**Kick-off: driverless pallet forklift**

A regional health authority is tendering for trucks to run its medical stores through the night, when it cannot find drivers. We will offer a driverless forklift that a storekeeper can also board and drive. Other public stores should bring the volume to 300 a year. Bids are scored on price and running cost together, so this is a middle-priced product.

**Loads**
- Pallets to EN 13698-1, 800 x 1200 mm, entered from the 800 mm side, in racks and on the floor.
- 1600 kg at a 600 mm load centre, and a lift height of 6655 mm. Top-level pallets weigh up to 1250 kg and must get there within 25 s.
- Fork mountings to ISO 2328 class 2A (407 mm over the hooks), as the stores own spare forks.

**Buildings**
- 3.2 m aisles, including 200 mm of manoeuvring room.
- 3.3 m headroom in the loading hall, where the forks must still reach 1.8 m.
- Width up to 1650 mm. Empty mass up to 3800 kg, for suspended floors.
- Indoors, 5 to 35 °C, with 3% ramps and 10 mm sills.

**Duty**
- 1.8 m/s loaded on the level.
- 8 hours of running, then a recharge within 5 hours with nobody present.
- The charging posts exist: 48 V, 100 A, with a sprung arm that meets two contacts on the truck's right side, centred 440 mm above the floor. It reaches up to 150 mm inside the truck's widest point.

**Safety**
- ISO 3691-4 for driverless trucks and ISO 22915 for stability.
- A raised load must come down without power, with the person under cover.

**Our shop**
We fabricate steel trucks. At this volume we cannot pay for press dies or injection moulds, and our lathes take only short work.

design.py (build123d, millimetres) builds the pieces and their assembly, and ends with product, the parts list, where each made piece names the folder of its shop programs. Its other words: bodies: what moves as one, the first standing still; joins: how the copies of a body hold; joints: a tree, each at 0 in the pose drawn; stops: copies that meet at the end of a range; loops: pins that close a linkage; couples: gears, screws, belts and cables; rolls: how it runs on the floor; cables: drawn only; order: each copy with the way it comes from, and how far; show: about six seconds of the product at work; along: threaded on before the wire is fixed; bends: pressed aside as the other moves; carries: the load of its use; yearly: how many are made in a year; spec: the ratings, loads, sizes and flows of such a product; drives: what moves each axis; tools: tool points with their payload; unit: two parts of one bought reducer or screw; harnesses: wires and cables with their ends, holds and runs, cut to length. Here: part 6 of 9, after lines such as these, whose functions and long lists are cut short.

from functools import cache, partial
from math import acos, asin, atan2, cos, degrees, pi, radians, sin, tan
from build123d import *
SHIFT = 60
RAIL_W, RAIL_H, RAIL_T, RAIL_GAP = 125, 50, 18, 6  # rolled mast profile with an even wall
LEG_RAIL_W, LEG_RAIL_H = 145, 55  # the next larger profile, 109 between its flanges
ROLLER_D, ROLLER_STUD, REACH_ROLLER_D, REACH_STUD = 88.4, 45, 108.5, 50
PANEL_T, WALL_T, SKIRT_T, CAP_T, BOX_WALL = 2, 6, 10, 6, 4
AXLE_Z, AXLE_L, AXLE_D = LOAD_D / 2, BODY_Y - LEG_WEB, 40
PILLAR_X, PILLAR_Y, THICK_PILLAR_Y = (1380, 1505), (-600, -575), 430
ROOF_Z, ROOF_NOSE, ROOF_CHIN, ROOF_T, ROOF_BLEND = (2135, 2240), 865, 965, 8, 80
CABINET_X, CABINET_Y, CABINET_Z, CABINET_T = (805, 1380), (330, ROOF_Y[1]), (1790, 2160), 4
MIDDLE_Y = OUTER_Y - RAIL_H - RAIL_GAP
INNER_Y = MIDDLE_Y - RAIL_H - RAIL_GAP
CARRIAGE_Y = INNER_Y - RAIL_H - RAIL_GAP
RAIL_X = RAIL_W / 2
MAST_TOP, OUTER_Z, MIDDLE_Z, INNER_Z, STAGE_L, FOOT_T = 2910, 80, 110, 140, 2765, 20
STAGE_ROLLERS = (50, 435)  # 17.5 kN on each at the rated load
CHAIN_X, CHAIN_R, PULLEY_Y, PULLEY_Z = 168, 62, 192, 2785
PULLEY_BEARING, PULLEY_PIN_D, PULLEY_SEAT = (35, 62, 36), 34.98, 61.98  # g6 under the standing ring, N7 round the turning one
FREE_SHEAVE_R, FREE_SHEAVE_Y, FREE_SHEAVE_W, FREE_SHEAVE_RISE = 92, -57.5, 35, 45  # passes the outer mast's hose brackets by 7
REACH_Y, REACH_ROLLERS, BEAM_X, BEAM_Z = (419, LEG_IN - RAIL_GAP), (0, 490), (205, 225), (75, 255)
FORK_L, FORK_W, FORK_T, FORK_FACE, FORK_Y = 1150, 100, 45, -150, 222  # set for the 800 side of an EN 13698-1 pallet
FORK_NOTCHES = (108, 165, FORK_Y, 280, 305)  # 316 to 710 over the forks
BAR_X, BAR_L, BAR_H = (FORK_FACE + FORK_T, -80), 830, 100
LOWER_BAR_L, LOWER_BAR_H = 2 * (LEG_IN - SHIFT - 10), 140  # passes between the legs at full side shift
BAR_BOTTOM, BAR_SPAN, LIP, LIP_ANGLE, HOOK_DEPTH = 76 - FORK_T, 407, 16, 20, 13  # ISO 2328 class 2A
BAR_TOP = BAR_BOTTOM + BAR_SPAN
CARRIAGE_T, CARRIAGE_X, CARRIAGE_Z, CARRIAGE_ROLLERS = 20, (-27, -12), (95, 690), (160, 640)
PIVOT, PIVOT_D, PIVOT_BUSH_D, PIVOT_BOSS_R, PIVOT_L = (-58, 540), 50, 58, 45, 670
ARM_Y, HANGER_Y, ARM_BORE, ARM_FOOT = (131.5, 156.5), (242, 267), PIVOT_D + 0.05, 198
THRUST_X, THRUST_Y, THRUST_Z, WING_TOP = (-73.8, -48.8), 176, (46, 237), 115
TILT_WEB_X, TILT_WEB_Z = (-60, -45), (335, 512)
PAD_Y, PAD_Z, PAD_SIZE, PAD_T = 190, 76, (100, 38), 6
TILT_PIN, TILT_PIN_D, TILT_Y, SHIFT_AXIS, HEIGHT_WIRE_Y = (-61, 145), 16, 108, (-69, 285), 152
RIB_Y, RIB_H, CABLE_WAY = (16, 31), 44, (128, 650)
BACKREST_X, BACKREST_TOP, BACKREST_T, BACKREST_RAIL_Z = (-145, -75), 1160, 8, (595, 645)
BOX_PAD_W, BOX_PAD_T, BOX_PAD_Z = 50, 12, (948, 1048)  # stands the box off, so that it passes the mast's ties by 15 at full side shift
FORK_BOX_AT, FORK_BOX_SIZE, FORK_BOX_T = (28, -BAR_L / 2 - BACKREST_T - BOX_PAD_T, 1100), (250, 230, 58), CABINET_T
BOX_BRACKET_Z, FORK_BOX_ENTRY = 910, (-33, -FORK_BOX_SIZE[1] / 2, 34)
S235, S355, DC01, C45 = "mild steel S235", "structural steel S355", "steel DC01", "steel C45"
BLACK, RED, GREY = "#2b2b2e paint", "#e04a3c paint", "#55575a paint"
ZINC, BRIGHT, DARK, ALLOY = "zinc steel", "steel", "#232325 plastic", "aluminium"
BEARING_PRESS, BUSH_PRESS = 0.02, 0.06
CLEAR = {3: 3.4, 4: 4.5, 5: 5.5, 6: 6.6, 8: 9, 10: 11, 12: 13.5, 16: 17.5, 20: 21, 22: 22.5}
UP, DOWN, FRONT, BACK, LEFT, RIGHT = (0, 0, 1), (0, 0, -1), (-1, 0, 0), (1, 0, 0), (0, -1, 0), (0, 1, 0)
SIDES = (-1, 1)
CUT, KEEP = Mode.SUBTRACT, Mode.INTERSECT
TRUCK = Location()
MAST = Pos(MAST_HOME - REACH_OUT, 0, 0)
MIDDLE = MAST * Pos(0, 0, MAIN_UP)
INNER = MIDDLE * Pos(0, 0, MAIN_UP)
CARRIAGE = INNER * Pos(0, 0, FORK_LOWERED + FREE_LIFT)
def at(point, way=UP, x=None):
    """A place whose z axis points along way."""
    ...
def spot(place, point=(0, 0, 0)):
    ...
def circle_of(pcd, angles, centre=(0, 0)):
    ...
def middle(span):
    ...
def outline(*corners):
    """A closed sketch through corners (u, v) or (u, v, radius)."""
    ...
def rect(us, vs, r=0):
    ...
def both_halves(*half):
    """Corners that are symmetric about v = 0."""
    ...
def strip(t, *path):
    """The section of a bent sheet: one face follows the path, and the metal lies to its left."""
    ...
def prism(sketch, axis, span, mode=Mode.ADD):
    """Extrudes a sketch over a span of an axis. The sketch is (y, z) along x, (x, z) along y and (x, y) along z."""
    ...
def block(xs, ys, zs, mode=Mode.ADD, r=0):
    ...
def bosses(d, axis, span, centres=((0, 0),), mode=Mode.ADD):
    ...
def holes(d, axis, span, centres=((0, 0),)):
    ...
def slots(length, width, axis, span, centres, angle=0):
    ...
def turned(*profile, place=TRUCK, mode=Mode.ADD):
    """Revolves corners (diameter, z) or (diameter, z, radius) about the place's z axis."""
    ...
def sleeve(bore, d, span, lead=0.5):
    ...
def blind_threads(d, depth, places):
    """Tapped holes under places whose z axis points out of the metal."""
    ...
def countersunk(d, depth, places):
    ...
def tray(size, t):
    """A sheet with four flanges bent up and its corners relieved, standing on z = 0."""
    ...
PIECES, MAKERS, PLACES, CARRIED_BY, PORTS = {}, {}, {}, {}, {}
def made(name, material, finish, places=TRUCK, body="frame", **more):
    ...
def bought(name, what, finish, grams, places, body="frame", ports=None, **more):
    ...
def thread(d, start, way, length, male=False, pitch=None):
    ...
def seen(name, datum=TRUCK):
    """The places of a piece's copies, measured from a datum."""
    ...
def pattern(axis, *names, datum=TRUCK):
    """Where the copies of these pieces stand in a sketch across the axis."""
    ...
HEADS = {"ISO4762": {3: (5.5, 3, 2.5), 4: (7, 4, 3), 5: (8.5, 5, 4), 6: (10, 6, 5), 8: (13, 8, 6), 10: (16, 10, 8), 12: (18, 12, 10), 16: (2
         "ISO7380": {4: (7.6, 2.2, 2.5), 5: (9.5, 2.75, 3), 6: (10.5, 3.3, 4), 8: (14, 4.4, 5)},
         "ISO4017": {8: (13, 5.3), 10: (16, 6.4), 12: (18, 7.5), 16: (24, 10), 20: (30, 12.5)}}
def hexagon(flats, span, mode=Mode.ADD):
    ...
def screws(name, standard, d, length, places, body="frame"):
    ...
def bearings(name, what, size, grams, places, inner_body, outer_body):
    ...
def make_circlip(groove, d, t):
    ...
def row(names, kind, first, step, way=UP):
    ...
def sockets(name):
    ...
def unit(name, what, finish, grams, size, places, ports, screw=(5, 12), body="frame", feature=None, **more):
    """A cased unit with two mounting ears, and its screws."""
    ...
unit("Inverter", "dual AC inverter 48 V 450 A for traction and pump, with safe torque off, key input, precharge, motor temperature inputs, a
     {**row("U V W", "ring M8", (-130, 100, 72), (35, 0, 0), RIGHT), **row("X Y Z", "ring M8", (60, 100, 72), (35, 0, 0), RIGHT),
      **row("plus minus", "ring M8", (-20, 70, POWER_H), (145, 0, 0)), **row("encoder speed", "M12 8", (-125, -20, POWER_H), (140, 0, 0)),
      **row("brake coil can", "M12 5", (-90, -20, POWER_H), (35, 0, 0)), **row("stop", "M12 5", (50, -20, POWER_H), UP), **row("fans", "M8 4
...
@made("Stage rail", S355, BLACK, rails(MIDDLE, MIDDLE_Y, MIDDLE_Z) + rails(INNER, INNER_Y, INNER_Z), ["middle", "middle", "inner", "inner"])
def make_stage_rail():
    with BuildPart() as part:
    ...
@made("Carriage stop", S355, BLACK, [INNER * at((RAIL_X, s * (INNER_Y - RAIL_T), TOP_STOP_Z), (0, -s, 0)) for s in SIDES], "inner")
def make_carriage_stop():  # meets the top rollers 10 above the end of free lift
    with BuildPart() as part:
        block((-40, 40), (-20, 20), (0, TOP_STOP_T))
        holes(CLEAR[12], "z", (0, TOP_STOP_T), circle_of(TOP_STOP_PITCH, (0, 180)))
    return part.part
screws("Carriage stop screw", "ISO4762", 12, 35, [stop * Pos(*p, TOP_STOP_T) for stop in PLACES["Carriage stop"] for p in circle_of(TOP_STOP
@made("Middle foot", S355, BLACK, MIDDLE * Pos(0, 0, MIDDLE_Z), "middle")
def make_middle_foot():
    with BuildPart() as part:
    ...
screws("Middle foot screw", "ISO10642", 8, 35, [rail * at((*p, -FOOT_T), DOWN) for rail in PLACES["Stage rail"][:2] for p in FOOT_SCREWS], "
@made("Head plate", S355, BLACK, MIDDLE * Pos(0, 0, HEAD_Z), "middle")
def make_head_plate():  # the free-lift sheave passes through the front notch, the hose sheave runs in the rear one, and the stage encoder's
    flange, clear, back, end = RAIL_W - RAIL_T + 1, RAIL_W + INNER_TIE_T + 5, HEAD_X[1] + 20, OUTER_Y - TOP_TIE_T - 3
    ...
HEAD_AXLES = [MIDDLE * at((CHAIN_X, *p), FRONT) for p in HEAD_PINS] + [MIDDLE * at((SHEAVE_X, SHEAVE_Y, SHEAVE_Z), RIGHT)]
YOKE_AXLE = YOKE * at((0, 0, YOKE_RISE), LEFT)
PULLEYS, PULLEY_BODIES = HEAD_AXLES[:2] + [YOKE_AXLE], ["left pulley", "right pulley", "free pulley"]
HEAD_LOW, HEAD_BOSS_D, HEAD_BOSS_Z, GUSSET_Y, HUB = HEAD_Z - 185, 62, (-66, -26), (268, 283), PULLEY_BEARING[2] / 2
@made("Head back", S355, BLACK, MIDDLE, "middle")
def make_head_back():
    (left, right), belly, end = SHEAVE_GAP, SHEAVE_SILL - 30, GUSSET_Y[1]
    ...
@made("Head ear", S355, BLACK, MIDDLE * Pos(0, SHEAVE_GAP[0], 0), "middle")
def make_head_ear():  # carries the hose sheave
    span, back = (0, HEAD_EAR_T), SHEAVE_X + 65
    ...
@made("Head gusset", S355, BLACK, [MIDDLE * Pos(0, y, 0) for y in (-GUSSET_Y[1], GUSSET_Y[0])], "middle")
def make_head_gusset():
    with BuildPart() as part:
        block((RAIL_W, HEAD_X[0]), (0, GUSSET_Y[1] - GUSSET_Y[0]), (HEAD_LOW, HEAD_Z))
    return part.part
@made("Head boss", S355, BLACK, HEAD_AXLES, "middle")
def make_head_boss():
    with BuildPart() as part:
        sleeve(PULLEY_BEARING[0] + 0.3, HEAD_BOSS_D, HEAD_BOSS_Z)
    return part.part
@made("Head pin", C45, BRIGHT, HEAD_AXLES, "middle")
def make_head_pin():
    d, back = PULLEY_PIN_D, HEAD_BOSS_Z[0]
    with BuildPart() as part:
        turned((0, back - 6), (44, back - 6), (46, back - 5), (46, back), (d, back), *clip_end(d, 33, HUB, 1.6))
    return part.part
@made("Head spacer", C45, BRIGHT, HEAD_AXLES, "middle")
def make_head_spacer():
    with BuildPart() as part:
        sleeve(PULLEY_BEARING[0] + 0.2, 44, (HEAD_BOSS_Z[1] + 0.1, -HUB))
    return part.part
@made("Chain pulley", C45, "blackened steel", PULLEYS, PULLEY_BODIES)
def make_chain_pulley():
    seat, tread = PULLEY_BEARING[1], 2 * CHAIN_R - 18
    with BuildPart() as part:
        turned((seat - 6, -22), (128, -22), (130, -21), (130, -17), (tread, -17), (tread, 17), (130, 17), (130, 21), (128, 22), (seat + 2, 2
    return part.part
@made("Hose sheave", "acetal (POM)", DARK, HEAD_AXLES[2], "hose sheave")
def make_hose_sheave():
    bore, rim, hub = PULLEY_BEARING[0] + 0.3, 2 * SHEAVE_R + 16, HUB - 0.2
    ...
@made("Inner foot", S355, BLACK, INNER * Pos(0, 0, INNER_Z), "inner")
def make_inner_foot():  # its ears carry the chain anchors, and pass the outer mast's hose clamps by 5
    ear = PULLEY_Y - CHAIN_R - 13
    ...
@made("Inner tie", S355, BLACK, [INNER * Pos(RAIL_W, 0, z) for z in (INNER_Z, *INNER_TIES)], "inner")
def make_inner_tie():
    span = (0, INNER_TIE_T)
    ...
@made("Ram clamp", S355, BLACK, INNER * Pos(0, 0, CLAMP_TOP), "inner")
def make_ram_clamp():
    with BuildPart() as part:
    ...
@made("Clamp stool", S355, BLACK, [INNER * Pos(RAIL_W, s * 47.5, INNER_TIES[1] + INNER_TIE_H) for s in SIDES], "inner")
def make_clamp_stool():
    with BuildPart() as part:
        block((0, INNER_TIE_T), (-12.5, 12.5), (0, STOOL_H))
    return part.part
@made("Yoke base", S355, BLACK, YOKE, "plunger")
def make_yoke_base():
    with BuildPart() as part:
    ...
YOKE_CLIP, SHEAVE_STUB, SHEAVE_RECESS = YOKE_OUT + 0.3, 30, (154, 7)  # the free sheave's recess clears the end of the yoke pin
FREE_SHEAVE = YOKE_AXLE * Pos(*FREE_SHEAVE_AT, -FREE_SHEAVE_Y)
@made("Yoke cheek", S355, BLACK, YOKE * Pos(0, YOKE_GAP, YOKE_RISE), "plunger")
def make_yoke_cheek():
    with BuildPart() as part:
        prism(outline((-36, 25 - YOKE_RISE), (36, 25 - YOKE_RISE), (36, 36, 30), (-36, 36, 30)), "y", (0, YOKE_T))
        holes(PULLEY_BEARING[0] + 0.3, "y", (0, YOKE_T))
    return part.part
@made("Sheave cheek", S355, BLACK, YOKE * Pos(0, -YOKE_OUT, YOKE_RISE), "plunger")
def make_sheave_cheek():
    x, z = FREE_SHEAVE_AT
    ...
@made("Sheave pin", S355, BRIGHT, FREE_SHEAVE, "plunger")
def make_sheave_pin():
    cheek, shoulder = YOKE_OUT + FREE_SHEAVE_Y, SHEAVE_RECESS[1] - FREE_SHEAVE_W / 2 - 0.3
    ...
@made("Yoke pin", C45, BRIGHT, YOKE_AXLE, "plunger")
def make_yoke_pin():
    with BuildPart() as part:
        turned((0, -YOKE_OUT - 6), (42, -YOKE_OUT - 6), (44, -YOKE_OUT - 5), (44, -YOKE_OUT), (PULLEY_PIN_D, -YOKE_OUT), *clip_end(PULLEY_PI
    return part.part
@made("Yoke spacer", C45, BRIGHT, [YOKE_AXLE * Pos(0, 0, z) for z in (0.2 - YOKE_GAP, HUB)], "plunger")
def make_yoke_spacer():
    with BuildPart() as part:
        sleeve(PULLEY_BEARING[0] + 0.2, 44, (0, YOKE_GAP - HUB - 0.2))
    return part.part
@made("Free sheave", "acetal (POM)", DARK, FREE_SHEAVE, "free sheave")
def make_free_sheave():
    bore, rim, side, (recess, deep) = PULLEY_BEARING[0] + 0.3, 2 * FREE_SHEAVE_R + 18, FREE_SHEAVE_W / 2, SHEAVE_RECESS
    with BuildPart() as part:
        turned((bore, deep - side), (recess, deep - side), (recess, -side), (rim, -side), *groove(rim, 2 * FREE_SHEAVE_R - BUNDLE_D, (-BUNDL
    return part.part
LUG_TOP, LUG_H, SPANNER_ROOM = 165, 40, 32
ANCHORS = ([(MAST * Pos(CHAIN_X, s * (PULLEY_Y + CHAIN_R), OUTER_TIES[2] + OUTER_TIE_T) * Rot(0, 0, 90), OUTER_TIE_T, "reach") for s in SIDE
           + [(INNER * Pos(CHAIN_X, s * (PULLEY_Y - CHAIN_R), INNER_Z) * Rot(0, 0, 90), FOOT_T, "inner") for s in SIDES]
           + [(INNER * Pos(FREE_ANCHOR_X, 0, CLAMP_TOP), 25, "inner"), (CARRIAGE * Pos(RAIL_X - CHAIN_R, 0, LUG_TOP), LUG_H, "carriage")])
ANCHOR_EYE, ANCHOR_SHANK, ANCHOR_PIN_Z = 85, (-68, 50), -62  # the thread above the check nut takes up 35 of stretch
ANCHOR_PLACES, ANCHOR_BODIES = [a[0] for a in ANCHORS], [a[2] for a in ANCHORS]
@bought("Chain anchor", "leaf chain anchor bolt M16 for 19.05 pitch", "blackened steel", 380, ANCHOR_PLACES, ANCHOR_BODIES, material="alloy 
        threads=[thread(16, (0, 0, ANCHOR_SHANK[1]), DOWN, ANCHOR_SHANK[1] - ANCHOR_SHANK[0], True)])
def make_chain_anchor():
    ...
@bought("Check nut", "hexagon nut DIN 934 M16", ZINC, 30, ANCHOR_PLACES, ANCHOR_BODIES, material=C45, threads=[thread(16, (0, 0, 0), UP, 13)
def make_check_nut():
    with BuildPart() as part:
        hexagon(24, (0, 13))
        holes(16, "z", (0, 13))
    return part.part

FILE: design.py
@bought("Anchor pin", "spring pin ISO 8752 4 x 24", "blackened steel", 2, [place * at((0, 0, ANCHOR_PIN_Z), LEFT) for place in ANCHOR_PLACES], ANCHOR_BODIES, material="spring steel")
def make_anchor_pin():  # keeps the nut from running off
    with BuildPart() as part:
        sleeve(2.4, 4, (-12, 12), 0.3)
    return part.part


@bought("Anchor nut", "all-metal lock nut DIN 980 M16", ZINC, 33, [a[0] * at((0, 0, -a[1]), DOWN) for a in ANCHORS], [a[2] for a in ANCHORS], material=C45, threads=[thread(16, (0, 0, 0), UP, 16)])
def make_anchor_nut():
    with BuildPart() as part:
        hexagon(24, (0, 16))
        holes(16, "z", (0, 16))
    return part.part

@bought("Buffer", "polyurethane buffer 28 x 10 with M8 stud", "black rubber", 20,
        [MAST * Pos(RAIL_X, s * 260, OUTER_Z) for s in SIDES] + [MIDDLE * Pos(RAIL_X, s * 200, MIDDLE_Z) for s in SIDES],
        ["reach", "reach", "middle", "middle"], threads=[thread(8, (0, 0, 0), DOWN, 10, True)])
def make_buffer():
    with BuildPart() as part:
        turned((0, -10), (8, -10), (8, 0), (28, 0), (26, 10), (0, 10))
    return part.part


bearings("Pulley bearing", "sealed sheave roller bearing 35 x 62 x 36, clearance C3", PULLEY_BEARING, 480, [p * Pos(0, 0, -HUB) for p in PULLEYS], ["middle", "middle", "plunger"], PULLEY_BODIES)
bought("Pulley circlip", "circlip DIN 471 35 x 1.5", "blackened steel", 4,
       [p * Pos(0, 0, HUB + 0.05) for p in HEAD_AXLES] + [YOKE_AXLE * Pos(0, 0, YOKE_CLIP + 0.05), FREE_SHEAVE * Pos(0, 0, FREE_SHEAVE_W / 2 + 0.35)], ["middle"] * 3 + ["plunger"] * 2,
       material="spring steel", flexible=True)(partial(make_circlip, 33, 42, 1.5))

# ======== Lift carriage
CARRIAGE_IN = CARRIAGE_Y - CARRIAGE_T
TILT_UNIT, TWIN_UNIT = "tilt cylinder 45/30 with position sensor and CAN seat valves 24 V for tilt and side shift", "block cylinder 45/30"
SHIFT_UNIT = "side-shift cylinder 50/25 x 120 with position sensor 24 V"
TILT_RAMS, TILT_RODS = [CARRIAGE * at((CARRIAGE_X[1], s * TILT_Y, TILT_PIN[1]), BACK) for s in SIDES], ["tilt rod", "twin rod"]
TILT_EYE, TWIN_PORTS = TILT_PIN[0] - CARRIAGE_X[1], [row("push pull", "fitting", (-s * 40, 37, 9), (0, 17, 0), (-s, 0, 0)) for s in SIDES]
TILT_BOLTS = [(y, z) for y in (-29, 29) for z in (-32, 52)]
TILT_THREADS, EYE_THREAD = [thread(8, (*p, 0), UP, 18) for p in TILT_BOLTS], [thread(6, (0, 0, TILT_EYE - TILT_PIN_D), UP, TILT_PIN_D / 2)]
unit("Height encoder", "draw-wire encoder 10 m, CAN, 24 V", ALLOY, 1500, (120, 84, 90), CARRIAGE * at((CARRIAGE_X[1], 113, 300), BACK, UP), row("can", "M12 5", (60, -22, 30), UP, BACK), body="carriage")


@made("Roller plate", S355, BLACK, [CARRIAGE * Pos(0, y, 0) for y in (-CARRIAGE_Y, CARRIAGE_IN)], "carriage")
def make_roller_plate():
    (low, top), front, nose, span = CARRIAGE_Z, CARRIAGE_X[0], PIVOT[0] - PIVOT_BOSS_R, (0, CARRIAGE_T)
    with BuildPart() as part:
        prism(outline((front, low), (112, low, 15), (112, top, 15), (front, top), (nose, PIVOT[1] + 35, 60), (nose, PIVOT[1] - PIVOT_BOSS_R, 40), (front, PIVOT[1] - 62, 12)), "y", span)
        holes(PIVOT_BUSH_D, "y", span, [PIVOT])
        holes(ROLLER_STUD, "y", span, [(RAIL_X, z) for z in CARRIAGE_ROLLERS])
        holes(TIE_HOLE, "y", span, [(RAIL_X, z) for z in (300, 540)])
        tie_holes("Roller plate")
        holes(6, "x", (nose, PIVOT[0]), [(CARRIAGE_T / 2, PIVOT[1])])
    return part.part


@made("Carriage plate", S355, BLACK, CARRIAGE, "carriage")
def make_carriage_plate():
    half = [(LUG_TOP - LUG_H, SPANNER_ROOM, 8), (CARRIAGE_Z[0], SPANNER_ROOM), (CARRIAGE_Z[0], CARRIAGE_IN),  # open under and over the lug, so that the anchor's nuts turn
            (PIVOT[1] - 70, CARRIAGE_IN), (PIVOT[1] - 70, ARM_Y[0] - 8, 8), (PIVOT[1] + 60, ARM_Y[0] - 8, 8), (PIVOT[1] + 60, CARRIAGE_IN), (CARRIAGE_Z[1], CARRIAGE_IN)]
    with BuildPart() as part:
        prism(outline(*[(c[1], c[0], *c[2:]) for c in both_halves(*half)]), "x", CARRIAGE_X)
        prism(rect((-SPANNER_ROOM, SPANNER_ROOM), (LUG_TOP, LUG_TOP + ANCHOR_EYE + 25), 8), "x", CARRIAGE_X, CUT)
        prism(rect((-85, 85), (480, 630), 25), "x", CARRIAGE_X, CUT)
        prism(rect((-142, -100), (245, 355), 13), "x", CARRIAGE_X, CUT)
        tie_holes("Carriage plate")
        holes(34, "x", CARRIAGE_X, [(s * y, z) for s in SIDES for y, z in ((TILT_Y, TILT_PIN[1]), CABLE_WAY)])
        holes(5, "x", CARRIAGE_X, pattern("x", "Height encoder screw", datum=CARRIAGE))
        countersunk(8, 15, seen("Tilt cylinder screw", CARRIAGE))
    return part.part


@made("Chain lug", S355, BLACK, ANCHORS[-1][0], "carriage")
def make_chain_lug():
    with BuildPart() as part:
        block((CARRIAGE_X[1] - RAIL_X + CHAIN_R, CARRIAGE_X[1] - RAIL_X + CHAIN_R + 25), (-58, 58), (-LUG_H, 0))
        holes(CLEAR[16], "z", (-LUG_H, 0))
    return part.part


def tilt_cylinder(name):
    block((-40, 40), (-42, 65), (0, 107), r=2)
    turned((0, 0), (30.1, 0), (30.1, 20), (45, 20), (45, 86.4), (0, 86.4), mode=CUT)
    holes(8, "z", (0, 18), TILT_BOLTS)
    sockets(name)


@bought("Tilt cylinder", TILT_UNIT, GREY, 6500, TILT_RAMS[0], "carriage", material=S355, threads=TILT_THREADS,
        ports={**row("feed return", "fitting", (30, 65, 12), (0, 0, 18), RIGHT), **row("can", "M12 5", (12, 65, 22), UP, RIGHT), **TWIN_PORTS[0],
               **row("A B", "fitting", (-18, 65, 28), (0, 0, 22), RIGHT), **row("forks height", "M12 5", (-18, 65, 72), (0, 0, 22), RIGHT), **row("shift", "M8 4", (-33, 65, 39), UP, RIGHT)})
def make_tilt_cylinder():
    with BuildPart() as part:
        tilt_cylinder("Tilt cylinder")
    return part.part


@bought("Twin cylinder", TWIN_UNIT, GREY, 6000, TILT_RAMS[1], "carriage", TWIN_PORTS[1], material=S355, threads=TILT_THREADS)
def make_twin_cylinder():  # hosed in parallel, so that the tilt frame is not twisted
    with BuildPart() as part:
        tilt_cylinder("Twin cylinder")
    return part.part


@bought("Twin rod", TWIN_UNIT, "chrome", 900, TILT_RAMS[1], TILT_RODS[1], material=C45, threads=EYE_THREAD)
@bought("Tilt rod", TILT_UNIT, "chrome", 900, TILT_RAMS[0], TILT_RODS[0], material=C45, threads=EYE_THREAD)
def make_tilt_rod():
    tip = TILT_EYE - TILT_PIN_D
    with BuildPart() as part:
        turned((0, tip), (26, tip), (30, tip + 2), (30, 47.7), (44.9, 47.7), (44.9, 72.5), (0, 72.5))
        holes(TILT_PIN_D, "x", (-15, 15), [(0, TILT_EYE)])
        holes(6, "z", (tip, TILT_EYE))
    return part.part


@bought("Tilt pin", "hardened pull dowel pin 16 x 60", BRIGHT, 94, [CARRIAGE * at((TILT_PIN[0], s * TILT_Y, TILT_PIN[1]), (0, s, 0)) for s in SIDES], TILT_RODS, material="bearing steel 100Cr6")
def make_tilt_pin():
    with BuildPart() as part:
        turned(*both_halves((0, 30), (TILT_PIN_D - 1, 30), (TILT_PIN_D, 29.5)))
        holes(5, "z", (22, 30))
    return part.part


@bought("Pivot bush", "bronze bush 50 x 58 x 20 with grease hole and groove", "bronze", 120, [CARRIAGE * at((PIVOT[0], s * y, PIVOT[1]), (0, s, 0)) for y in (CARRIAGE_IN, middle(HANGER_Y) - CARRIAGE_T / 2) for s in SIDES],
        ["carriage", "carriage", "forks", "forks"], material="phosphor bronze")
def make_pivot_bush():
    with BuildPart() as part:
        sleeve(PIVOT_D + 0.1, PIVOT_BUSH_D + BUSH_PRESS, (0, CARRIAGE_T))
        holes(PIVOT_D + 2, "z", (CARRIAGE_T / 2 - 2, CARRIAGE_T / 2 + 2))
        holes(3, "x", (-PIVOT_BUSH_D, 0), [(0, CARRIAGE_T / 2)])
    return part.part

@bought("Grease nipple", "grease nipple DIN 71412 A M6", ZINC, 4, [bush * at((-PIVOT_BOSS_R, 0, CARRIAGE_T / 2), FRONT) for bush in PLACES["Pivot bush"]], CARRIED_BY["Pivot bush"],
        material=S235, threads=[thread(6, (0, 0, 0), DOWN, 6, True)])
def make_grease_nipple():
    with BuildPart() as part:
        turned((2, -6), (6, -6), (6, 3), (4.5, 5), (6.5, 8), (4, 10), (2, 10))
        hexagon(7, (0, 3))
        holes(2, "z", (0, 3))
    return part.part


screws("Tilt cylinder screw", "ISO10642", 8, 30, [ram * at((*p, CARRIAGE_X[0] - CARRIAGE_X[1]), DOWN) for ram in TILT_RAMS for p in TILT_BOLTS], "carriage")
screws("Tilt pin screw", "ISO4026", 6, 8, [ram * at((0, 0, TILT_EYE - TILT_PIN_D), DOWN) for ram in TILT_RAMS], TILT_RODS)

# ======== Tilt frame
# The thrust bar, the two arms and the web between them are welded into one closed frame round the shift cylinder. The rods push on the bar
# through ribs that line its windows, and its pads lie behind the forks' heels.
SHIFT_RAM = CARRIAGE * at((SHIFT_AXIS[0], ARM_Y[0], SHIFT_AXIS[1]), LEFT)
SHIFT_BOLTS, ARM_T, PAD_PITCH, DOG_SEAT = [(0, -33), (0, 33)], ARM_Y[1] - ARM_Y[0], 60, 7.5


@made("Pivot shaft", "alloy steel 42CrMo4", "chrome", CARRIAGE * at((PIVOT[0], 0, PIVOT[1]), RIGHT), "tilt")
def make_pivot_shaft():
    with BuildPart() as part:
        Cylinder(PIVOT_D / 2, PIVOT_L)
        for screw in seen("Shaft set screw", PLACES["Pivot shaft"][0]):
            turned((0, 1), (DOG_SEAT, 1), (DOG_SEAT, -4), (0, -4 - DOG_SEAT / 2 / tan(radians(59))), place=screw, mode=CUT)
    return part.part


@made("Tilt arm", S355, BLACK, [CARRIAGE * Pos(0, y, 0) for y in (-ARM_Y[1], ARM_Y[0])], "tilt")
def make_tilt_arm():
    (x, z), r, span = PIVOT, PIVOT_BOSS_R - 3, (0, ARM_T)
    with BuildPart() as part:
        prism(outline((THRUST_X[0] - 6, ARM_FOOT), (THRUST_X[1] + 6, ARM_FOOT), (-33, z - 62), (x + r, z - 30, 20), (x + r, z + r, 30), (x - r, z + r, 30), (x - r, z - 35, 20),
                      (HOOK_X + 3, z - 62, 10), (HOOK_X + 3, BAR_TOP - 12, 30), (BAR_X[1] + 3, BAR_TOP - 35, 30), (BAR_X[1] + 3, BAR_TOP - BAR_H - 2, 15), (-99, 312, 20), (-99, 240, 30)), "y", span)
        holes(ARM_BORE, "y", span, [PIVOT])
        holes(27, "y", span, [SHIFT_AXIS])
        holes(CLEAR[10], "y", span, [(SHIFT_AXIS[0], SHIFT_AXIS[1] + v) for _, v in SHIFT_BOLTS])
        holes(10, "z", (z, z + r), [(x, ARM_T / 2)])
    return part.part


@made("Thrust bar", S355, BLACK, CARRIAGE, "tilt")
def make_thrust_bar():
    (low, top), (near, far) = THRUST_Z, (ARM_Y[0] - 0.2, ARM_Y[1] + 0.2)
    half = [(low, PIVOT_L / 2, 5), (WING_TOP, PIVOT_L / 2, 5), (WING_TOP, THRUST_Y, 6), (top, THRUST_Y, 5), (top, far), (ARM_FOOT, far), (ARM_FOOT, near), (top, near)]
    window = rect((-RIB_Y[1], RIB_Y[1]), (-RIB_H / 2 - 0.2, RIB_H / 2 + 0.2))
    with BuildPart() as part:
        prism(outline(*[(c[1], c[0], *c[2:]) for c in both_halves(*half)]), "x", THRUST_X)
        for s in SIDES:
            prism(Pos(s * TILT_Y, TILT_PIN[1]) * window, "x", THRUST_X, CUT)
            slots(RIB_H + 2 * RIB_Y[0] + 4, 2 * RIB_Y[0], "x", THRUST_X, [(s * TILT_Y, TILT_PIN[1])], 90)
            holes(TILT_PIN_D + 1, "y", (s * TILT_Y, s * THRUST_Y), [TILT_PIN])
        holes(5, "x", THRUST_X, pattern("x", "Pad screw", datum=CARRIAGE))
    return part.part


@made("Tilt web", S355, BLACK, CARRIAGE, "tilt")
def make_tilt_web():  # takes the shift cylinder's thrust up to the pivot in shear
    with BuildPart() as part:
        block(TILT_WEB_X, (-ARM_Y[0], ARM_Y[0]), TILT_WEB_Z)
    return part.part


@made("Tilt rib", "wear steel 450 HB", BLACK, [CARRIAGE * Pos(TILT_PIN[0], s * TILT_Y + y, TILT_PIN[1]) for s in SIDES for y in (-RIB_Y[1], RIB_Y[0])], "tilt")
def make_tilt_rib():
    span = (0, RIB_Y[1] - RIB_Y[0])
    with BuildPart() as part:
        prism(rect((-17, 17), (-RIB_H / 2, RIB_H / 2), 4), "y", span)
        slots(TILT_PIN_D + 6, TILT_PIN_D + 0.3, "y", span, [(0, 0)], 90)
    return part.part


@made("Slide pad", "acetal (POM)", "white plastic", [CARRIAGE * at((THRUST_X[0], s * PAD_Y, PAD_Z), FRONT) for s in SIDES], "tilt")
def make_slide_pad():
    with BuildPart() as part:
        block(*[(-v / 2, v / 2) for v in PAD_SIZE], (0, PAD_T), r=5)
        for x in (-PAD_PITCH / 2, PAD_PITCH / 2):
            with Locations((x, 0, PAD_T)):
                CounterSinkHole(CLEAR[5] / 2, 6.6, counter_sink_angle=90)
    return part.part


@bought("Shift cylinder", SHIFT_UNIT, GREY, 4000, SHIFT_RAM, "tilt", material=S355, threads=[thread(10, (*p, 0), UP, 18) for p in SHIFT_BOLTS],
        ports=row("A B", "fitting", (0, -12, 158), (0, 34, 0)) | row("sensor", "M8 4", (-16, 5, 158), UP))
def make_shift_cylinder():  # the rated load drags with 10 kN on greased slides and 17 kN on dry ones
    with BuildPart() as part:
        block((-29, 29), (-43, 43), (0, 158), r=10)
        turned((0, 0), (25.1, 0), (25.1, 14), (50, 14), (50, 30 + 2 * SHIFT), (0, 30 + 2 * SHIFT), mode=CUT)
        holes(10, "z", (0, 18), SHIFT_BOLTS)
        sockets("Shift cylinder")
    return part.part


@bought("Shift rod", SHIFT_UNIT, "chrome", 850, SHIFT_RAM, "forks", material=C45, threads=[thread(12, (0, 0, ARM_Y[0] - HANGER_Y[0]), UP, 24)])
def make_shift_rod():
    tip = ARM_Y[0] - HANGER_Y[0]
    with BuildPart() as part:
        turned((12, tip), (25, tip), (25, 14 + SHIFT), (49.9, 14 + SHIFT), (49.9, 30 + SHIFT), (0, 30 + SHIFT), (0, tip + 24), (12, tip + 24))
    return part.part


@bought("Shaft set screw", "dog-point set screw DIN 915 M10 x 20", "blackened steel", 8, [CARRIAGE * Pos(PIVOT[0], s * middle(ARM_Y), PIVOT[1] + PIVOT_D / 2) for s in SIDES], "tilt",
        material="alloy steel 42CrMo4", threads=[thread(10, (0, 0, 15.85), DOWN, 15, True)])
def make_shaft_set_screw():
    with BuildPart() as part:
        turned((0, -4.15), (7, -4.15), (7, 0.85), (10, 0.85), (10, 15.85), (0, 15.85))
        hexagon(5, (11, 16), CUT)
    return part.part


screws("Pad screw", "ISO10642", 5, 16, [pad * Pos(s * PAD_PITCH / 2, 0, PAD_T - 1) for pad in PLACES["Slide pad"] for s in SIDES], "tilt")
screws("Shift cylinder screw", "ISO4762", 10, 40, [SHIFT_RAM * at((*p, -ARM_T), DOWN) for p in SHIFT_BOLTS], "tilt")
screws("Shift rod screw", "ISO4762", 12, 45, [SHIFT_RAM * at((0, 0, ARM_Y[0] - HANGER_Y[1]), DOWN)], "forks")

# ======== Fork frame, forks and backrest
BAR_T, HANGER_T = BAR_X[1] - BAR_X[0], HANGER_Y[1] - HANGER_Y[0]
BACKREST_BOLTS, HOOK_TOP, HOOK_X, LATCH_X = (-40, -80), BAR_TOP + 30, -70, BAR_X[0] + LIP / 2 + 0.25
FORK_UNIT = "forged fork ISO 2328 2A 100 x 45 x 1150 with built-in photoelectric tip sensor 24 V"
LATCH_UNIT = "spring fork latch M16 with flat T-handle"
TIP_T, TIP_POCKET, LATCH_D, LATCH_STEM, LATCH_LIFT = 18, (48, 20, 10), 13.8, 8, 10
FORK_BODIES, LATCH_BODIES = ["left fork", "right fork"], ["left latch", "right latch"]
FORK_TRAVEL = (FORK_NOTCHES[0] - FORK_Y, FORK_NOTCHES[-1] - FORK_Y)
FORK_STOPS = [FORK_Y + travel + s * (FORK_W + HEADS["ISO4762"][10][0]) / 2 for s, travel in zip(SIDES, FORK_TRAVEL)]
FORK_BOX = CARRIAGE * at(FORK_BOX_AT, LEFT)
HOOP_HOLE = (middle(BACKREST_X), middle(BACKREST_RAIL_Z) + 10)
FORK_BOX_POSTS = [(-100, -85), (100, 85)]
unit("Fork module", "fork sensor and vision module 24 V 20 W with CAN and one PoE port", ALLOY, 700, (140, 70, 40), FORK_BOX * Pos(-25, 68, FORK_BOX_T),
     row("can camera left right", "M12 5", (-50, -35, 24), (28, 0, 0), LEFT) | row("camera", "M12 8", (-22, -35, 24), UP, LEFT), (4, 8), "forks")
unit("Pallet camera", "3D pallet camera, PoE 6 W", DARK, 300, (76, 50, 36), CARRIAGE * at((BAR_X[0], 0, BAR_BOTTOM + BAR_H / 2), FRONT, LEFT), row("plug", "M12 8", (0, 25, 20), UP, RIGHT), body="forks")


def fork_bar(high, length):
    prism(outline((0, 0), (0, -high), (BAR_T, -high), (BAR_T, (LIP - BAR_T) / tan(radians(LIP_ANGLE))), (LIP, 0)), "y", (-length / 2, length / 2))


@made("Fork bar", S355, BLACK, CARRIAGE * Pos(BAR_X[0], 0, BAR_TOP), "forks")
def make_fork_bar():
    with BuildPart() as part:
        fork_bar(BAR_H, BAR_L)
        slots(2 * HOOK_DEPTH, LATCH_D + 0.7, "x", (0, BAR_T), [(s * y, 0) for s in SIDES for y in FORK_NOTCHES], 90)
        tie_holes("Fork bar")
        holes(10, "x", (0, BAR_T), pattern("x", "Fork stop screw", datum=PLACES["Fork bar"][0]))
        blind_threads(12, 25, [at((BAR_T / 2, s * BAR_L / 2, z), (0, s, 0)) for s in SIDES for z in BACKREST_BOLTS])
    return part.part


@made("Lower fork bar", S355, BLACK, CARRIAGE * Pos(BAR_X[0], 0, BAR_BOTTOM) * Rot(180, 0, 0), "forks")
def make_lower_fork_bar():
    with BuildPart() as part:
        fork_bar(LOWER_BAR_H, LOWER_BAR_L)
        holes(5, "x", (0, BAR_T), [(y, -BAR_H / 2) for y, _ in pattern("x", "Pallet camera screw")])
    return part.part


@made("Hanger", S355, BLACK, [CARRIAGE * Pos(0, y, 0) for y in (-HANGER_Y[1], HANGER_Y[0])], "forks")
def make_hanger():
    (x, z), r, front, keeper, seat = PIVOT, PIVOT_BOSS_R, BAR_X[1], THRUST_X[1] + 0.8, BAR_BOTTOM + LOWER_BAR_H + 0.5
    with BuildPart() as part:
        prism(outline((front, WING_TOP + 1), (keeper, WING_TOP + 1), (keeper, WING_TOP - 15), (-32, WING_TOP - 15, 5), (-8, 400, 200), (x + r + 3, z + r, 40), (x - r, z + r, 40), (x - r, z - 40, 30),
                      (HOOK_X + 3, HOOK_TOP + 6, 15), (HOOK_X + 3, BAR_TOP - 16, 30), (front, BAR_TOP - 30),
                      (front, seat + 140), (BAR_X[0] + 3, seat + 15), (BAR_X[0] + 3, seat), (front, seat)), "y", (0, HANGER_T))
        holes(PIVOT_BUSH_D, "y", (0, HANGER_T), [PIVOT])
        holes(CLEAR[12], "y", (0, HANGER_T), [SHIFT_AXIS])
        holes(6, "x", (x - r, x), [(HANGER_T / 2, z)])
    return part.part


@bought("Fork", FORK_UNIT, BLACK, 53000, [CARRIAGE * Pos(0, s * FORK_Y, 0) for s in SIDES], FORK_BODIES, row("plug", "M8 4", (FORK_FACE + 26, 0, HOOK_TOP), UP),
        material="alloy steel 42CrMo4", threads=[thread(16, (LATCH_X, 0, HOOK_TOP), DOWN, 30)])
def make_fork():  # the sensor's lead is potted in a closed channel up to the socket on the shank
    tip, back, lip, slope = FORK_FACE - FORK_L, BAR_X[0], BAR_X[0] + LIP + 0.5, HOOK_DEPTH * tan(radians(LIP_ANGLE))
    jaw, (deep, wide, high) = [(HOOK_X, HOOK_DEPTH), (lip + slope, HOOK_DEPTH), (lip, 0), (back, 0)], TIP_POCKET
    with BuildPart() as part:
        prism(outline((tip, 0, 3), (tip, -TIP_T, 3), (tip + 560, -FORK_T), (back, -FORK_T, 45), (back, 5), (HOOK_X, 5, 6),
                      *[(x, BAR_BOTTOM - 0.4 + z) for x, z in jaw], *[(x, BAR_TOP - z) for x, z in jaw[::-1]], (HOOK_X, HOOK_TOP, 8),
                      (FORK_FACE, HOOK_TOP, 12), (FORK_FACE, 0, 25)), "y", (-FORK_W / 2, FORK_W / 2))
        holes(16, "z", (BAR_TOP, HOOK_TOP), [(LATCH_X, 0)])
        block((tip, tip + deep), (-wide / 2, wide / 2), (-(TIP_T + high) / 2, (high - TIP_T) / 2), CUT)
        sockets("Fork")
    return part.part


@bought("Fork latch", LATCH_UNIT, ZINC, 25, [fork * Pos(LATCH_X, 0, HOOK_TOP) for fork in PLACES["Fork"]], FORK_BODIES, material=C45, threads=[thread(16, (0, 0, 0), DOWN, 22, True)])
def make_fork_latch():
    bore, neck, roof = LATCH_D + 0.1, LATCH_STEM + 0.1, LATCH_LIFT - 18
    with BuildPart() as part:
        turned((bore, -22), (16, -22), (16, 0), (18, 0), (18, 2), (neck, 2), (neck, roof), (bore, roof))
    return part.part


@bought("Latch pin", LATCH_UNIT, ZINC, 45, PLACES["Fork latch"], LATCH_BODIES, material=C45)
def make_latch_pin():  # lifted out of its notch, it passes under the hangers, roller plates and tilt arms
    with BuildPart() as part:
        turned((0, -38.5), (LATCH_D - 4, -38.5), (LATCH_D, -36.5), (LATCH_D, -18), (LATCH_STEM, -18), (LATCH_STEM, 2), (12, 2), (12, 7), (0, 7))
        block((-6, 6), (-18, 18), (3, 7), r=3)
    return part.part


@bought("Tip sensor", FORK_UNIT, DARK, 25, [fork * Pos(FORK_FACE - FORK_L, 0, -TIP_T / 2) for fork in PLACES["Fork"]], FORK_BODIES)
def make_tip_sensor():  # lies 4 behind the tip, with steel all round
    deep, wide, high = TIP_POCKET
    with BuildPart() as part:
        block((4, deep), (-wide / 2, wide / 2), (-high / 2, high / 2))
        holes(6, "x", (4, 5), circle_of(9, (0, 180)))
    return part.part


@made("Backrest hoop", S235, BLACK, CARRIAGE, "forks")
def make_backrest_hoop():
    side, foot = BAR_L / 2 + BACKREST_T, BAR_TOP - BAR_H
    with BuildPart() as part:
        prism(strip(BACKREST_T, *[(c[1], c[0], *c[2:]) for c in both_halves((foot, side), (BACKREST_TOP - 90, side, 24), (BACKREST_TOP, side - 90, 24))]), "x", BACKREST_X)
        holes(CLEAR[12], "y", (-side, side), [(middle(BAR_X), BAR_TOP + z) for z in BACKREST_BOLTS])
        holes(26, "y", (-side, 0), [HOOP_HOLE])
    return part.part


@made("Backrest rail", S235, BLACK, CARRIAGE * Pos(BACKREST_X[0], 0, 0), "forks")
def make_backrest_rail():
    with BuildPart() as part:
        block((0, BACKREST_T), (-BAR_L / 2, BAR_L / 2), BACKREST_RAIL_Z)
        tie_holes("Backrest rail")
    return part.part


@made("Backrest bar", S235, BLACK, [CARRIAGE * Pos(BACKREST_X[0] + BACKREST_T, 0, z) for z in (800, 975)], "forks")
def make_backrest_bar():
    with BuildPart() as part:
        block((0, BACKREST_T), (-BAR_L / 2, BAR_L / 2), (-15, 15))
    return part.part


@made("Backrest slat", S235, BLACK, [CARRIAGE * Pos(BACKREST_X[0], y, 0) for y in range(-280, 281, 140)], "forks")
def make_backrest_slat():
    with BuildPart() as part:
        block((0, BACKREST_T), (-15, 15), (BACKREST_RAIL_Z[1], BACKREST_TOP - BACKREST_T))
    return part.part


@made("Box pad", S235, BLACK, CARRIAGE * Pos(BACKREST_X[1] - 5, FORK_BOX_AT[1], 0), "forks")
def make_box_pad():
    with BuildPart() as part:
        block((-BOX_PAD_W, 0), (0, BOX_PAD_T), BOX_PAD_Z)
    return part.part


@made("Box bracket", S235, BLACK, CARRIAGE * Pos(0, FORK_BOX_AT[1], 0), "forks")
def make_box_bracket():  # its ledge shields the box and its cable from below
    low, top, rear, wide = BOX_BRACKET_Z, FORK_BOX_AT[2] - FORK_BOX_SIZE[1] / 2, FORK_BOX_AT[0] + FORK_BOX_SIZE[0] / 2, FORK_BOX_SIZE[2]
    front, nose = rear - FORK_BOX_SIZE[0], BACKREST_X[0] + 8
    with BuildPart() as part:
        prism(strip(BACKREST_T, (-wide, low), (0, low, 2.5 * BACKREST_T), (0, top + 70)), "x", (nose, rear + 12))
        prism(outline((nose, low + 30, 8), (35, low + 30, 8), (35, low), (rear + 12, low), (rear + 12, low + 30), (rear, top), (front, top), (front, top + 70), (nose, top + 70, 8)), "y", (-wide, 0), KEEP)
        slots(170, 22, "y", (-BACKREST_T, 0), [(FORK_BOX_AT[0] - 10, top - 22)])
    return part.part


@made("Fork box", DC01, BLACK, FORK_BOX, "forks")
def make_fork_box():
    with BuildPart() as part:
        tray(FORK_BOX_SIZE, FORK_BOX_T)
        holes(4, "z", (0, FORK_BOX_T), pattern("z", "Fork module screw", datum=FORK_BOX))
        holes(GROMMET_HOLE, "y", (-FORK_BOX_SIZE[1], 0), [FORK_BOX_ENTRY[::2]])
    return part.part


@made("Fork box post", S235, BLACK, [FORK_BOX * Pos(*p, FORK_BOX_T) for p in FORK_BOX_POSTS], "forks")
def make_fork_box_post():
    with BuildPart() as part:
        post(FORK_BOX_SIZE[2] - FORK_BOX_T)
    return part.part


@made("Fork box lid", DC01, BLACK, FORK_BOX * Pos(0, 0, FORK_BOX_SIZE[2]), "forks")
def make_fork_box_lid():
    with BuildPart() as part:
        with BuildSketch():
            RectangleRounded(*FORK_BOX_SIZE[:2], 6)
        extrude(amount=PANEL_T)
        holes(CLEAR[6], "z", (0, PANEL_T), FORK_BOX_POSTS)
    return part.part


screws("Backrest bolt", "ISO4017", 12, 30, [CARRIAGE * at((middle(BAR_X), s * (BAR_L / 2 + BACKREST_T), BAR_TOP + z), (0, s, 0)) for z in BACKREST_BOLTS for s in SIDES], "forks")
screws("Fork stop screw", "ISO4762", 10, 16, [CARRIAGE * at((BAR_X[0], s * y, BAR_TOP - 60), FRONT) for s in SIDES for y in FORK_STOPS], "forks")
screws("Fork box screw", "ISO7380", 6, 12, [FORK_BOX * Pos(*p, FORK_BOX_SIZE[2] + PANEL_T) for p in FORK_BOX_POSTS], "forks")

# ======== Rollers: four each on the reach carriage, the two stages and the lift carriage
# The bearings come apart for welding. Each bare stub is turned until its side roller will lie along the rail, and plug-welded from behind,
# flush; ring and cap go back on cold. The rings have 0.5 to 0.6 of play between the flanges, and an eccentric sets each side roller.
ROLLER_UNIT = "weld-in combined track roller bearing {} with eccentric-adjusted side roller"
SIDE_PLAY, ROLLER_CAP_T, ROLLER_CAP_PITCH, ROLLER_FACE = 0.3, 4, 32, 3
ROLLERS = ([MAST * at((x, s * REACH_Y[1], AXLE_Z), (0, s, 0), UP) for x in REACH_ROLLERS for s in SIDES]
           + [stage * at((RAIL_X, s * y, foot + z), (0, s, 0)) for stage, y, foot, heights in
              ((MIDDLE, MIDDLE_Y, MIDDLE_Z, STAGE_ROLLERS), (INNER, INNER_Y, INNER_Z, STAGE_ROLLERS), (CARRIAGE, CARRIAGE_Y, 0, CARRIAGE_ROLLERS)) for z in heights for s in SIDES])
ROLLER_CARRIERS = [body for body in ("reach", "middle", "inner", "carriage") for _ in range(4)]
ROLLER_BODIES = [f"{body} roller {k % 4 + 1}" for k, body in enumerate(ROLLER_CARRIERS)]


def cap_screws(z):
    return [Pos(s * ROLLER_CAP_PITCH / 2, 0, z) for s in SIDES]


def make_roller_stud(stub, face):
    top = face - ROLLER_CAP_T
    with BuildPart() as part:
        turned((0, -RAIL_T), (stub - 10, -RAIL_T), (stub - 0.1, 5 - RAIL_T), (stub - 0.1, 0), (stub + 15, 0), (stub + 15, 6.5), (stub + 5, 6.5), (stub + 5, top), (0, top))
        blind_threads(6, 14, cap_screws(top))
    return part.part


def make_roller_cap(stub, face):
    with BuildPart() as part:
        bosses(40, "x", (-9, 9), [(0, face + ROLLER_FACE - SIDE_PLAY - 20)])  # the side roller is one with its cap
        split(part.part, Plane.XY.offset(face - ROLLER_CAP_T))
        bosses(stub + 15, "z", (face - ROLLER_CAP_T, face))
        countersunk(6, ROLLER_CAP_T, cap_screws(face))
    return part.part


def make_roller_ring(d, stub, face):
    seat = face - ROLLER_CAP_T - 0.05
    with BuildPart() as part:
        turned((stub + 5.1, 6.55), (d, 6.55, 2), (d, face, 2), (stub + 15.5, face), (stub + 15.5, seat), (stub + 5.1, seat))
    return part.part


def combined_rollers(name, d, stub, rail_h, grams, which):
    what, face, places, carriers = ROLLER_UNIT.format(d), RAIL_GAP + rail_h - RAIL_T - ROLLER_FACE, ROLLERS[which], ROLLER_CARRIERS[which]
    tapped = [thread(6, spot(place), DOWN, 14) for place in cap_screws(face - ROLLER_CAP_T)]
    bought(name + " stud", what, BRIGHT, 0.4 * grams, places, carriers, material=S355, threads=tapped)(partial(make_roller_stud, stub, face))
    bought(name + " ring", what, BRIGHT, 0.55 * grams, places, ROLLER_BODIES[which], material="bearing steel 100Cr6")(partial(make_roller_ring, d, stub, face))
    bought(name + " cap", what, BRIGHT, 0.05 * grams, places, carriers, material="bearing steel 100Cr6")(partial(make_roller_cap, stub, face))
    screws(name + " cap screw", "ISO10642", 6, 16, [place * screw for place in places for screw in cap_screws(face)], [body for body in carriers for _ in SIDES])


combined_rollers("Reach roller", REACH_ROLLER_D, REACH_STUD, LEG_RAIL_H, 2700, slice(4))  # 26 kN on a front one gives 780 MPa on its track
combined_rollers("Roller", ROLLER_D, ROLLER_STUD, RAIL_H, 1650, slice(4, None))

# ======== Wiring and hoses
# 48 V: modules, battery manager, 350 A plug, 250 A fuse, 350 A contactor, inverter, on 70 mm2. A rated lift takes 230 A; the inverter
#   holds the battery to 245 A, and 450 A for 10 s. It drives the traction and pump motors, reads their encoders, meters the
#   load-wheel brakes, and by the motors' thermistors runs the fans and cuts the current back; its fused outputs feed the steering
#   controller (20 A) and the converter (7.5 A). The side contacts charge through the battery manager (100 A), whose relay keeps them
#   dead until the truck has docked. A hand charger takes the place of their plug behind the seat.
# Key circuit: ahead of the contactor, a 10 A fuse and the key switch feed the inverter's logic and the converter's output.
# 24 V, 10 A from the converter: the interface board (computer, safety controller, lamps) and the bus hub (valves,
#   encoders, console, fork module). Lidar, cameras, screen and radio hang on the computer and the fork module.
# Stop circuit, two channels throughout: the safety controller pulse-tests the three outside stop buttons, the scanners, the bumper and the
#   seat, and switches the stop relay, which the driver's button also opens. Its force-guided contacts lie in the contactor's coil, the
#   spring brake's coil, the valves' coil supply and both torque-off inputs. Relay and contactor are read back before each start.
# Fields: the safety controller reads speed and steering angle from its own encoders, and by them picks each scanner's field, from 0.3 m
#   at a creep to 2.3 m at 2 m/s. It also stops the truck if that runs forks first at more than 0.3 m/s.
GROMMETS = ([at((x, y, CABINET_Z[0]), DOWN) for x, y, _ in CONDUITS] + [at((PILLAR_X[0], y, z), FRONT) for _, y, z in CONDUITS]
            + [at((CABINET_X[0], *ROOF_ENTRY), FRONT), at((CABINET_X[1], *ROOF_ENTRY), BACK), FORK_BOX * at(FORK_BOX_ENTRY, LEFT)])
TIE_HOLE, TIE_PITCH = 7, 16


@bought("Grommet", "rubber grommet 36 x 30 for 4 mm sheet", "black rubber", 8, GROMMETS, ["frame"] * 6 + ["forks"], material="rubber EPDM")
def make_grommet():
    with BuildPart() as part:
        turned((30, 3), (42, 3), (42, 0), (GROMMET_HOLE, 0), (GROMMET_HOLE, -CABINET_T), (GROMMET_HOLE + 2.4, -CABINET_T), (GROMMET_HOLE - 1, -CABINET_T - 3), (30, -CABINET_T - 3))
    return part.part


def tie(copy, point, out, along, bundle, datum=TRUCK):
    """A cable tie at a point of a plate's face, round a bundle of that diameter."""
    return copy, datum * at(point, out, along), bundle


UNDER_ROOF, WEB_BACK, BAR_TIE_Z, CROSSING_Z = ROOF_Z[1], PILLAR_X[0] + CABINET_T, BAR_TOP - BAR_H + 20, CARRIAGE_Z[1] - 30
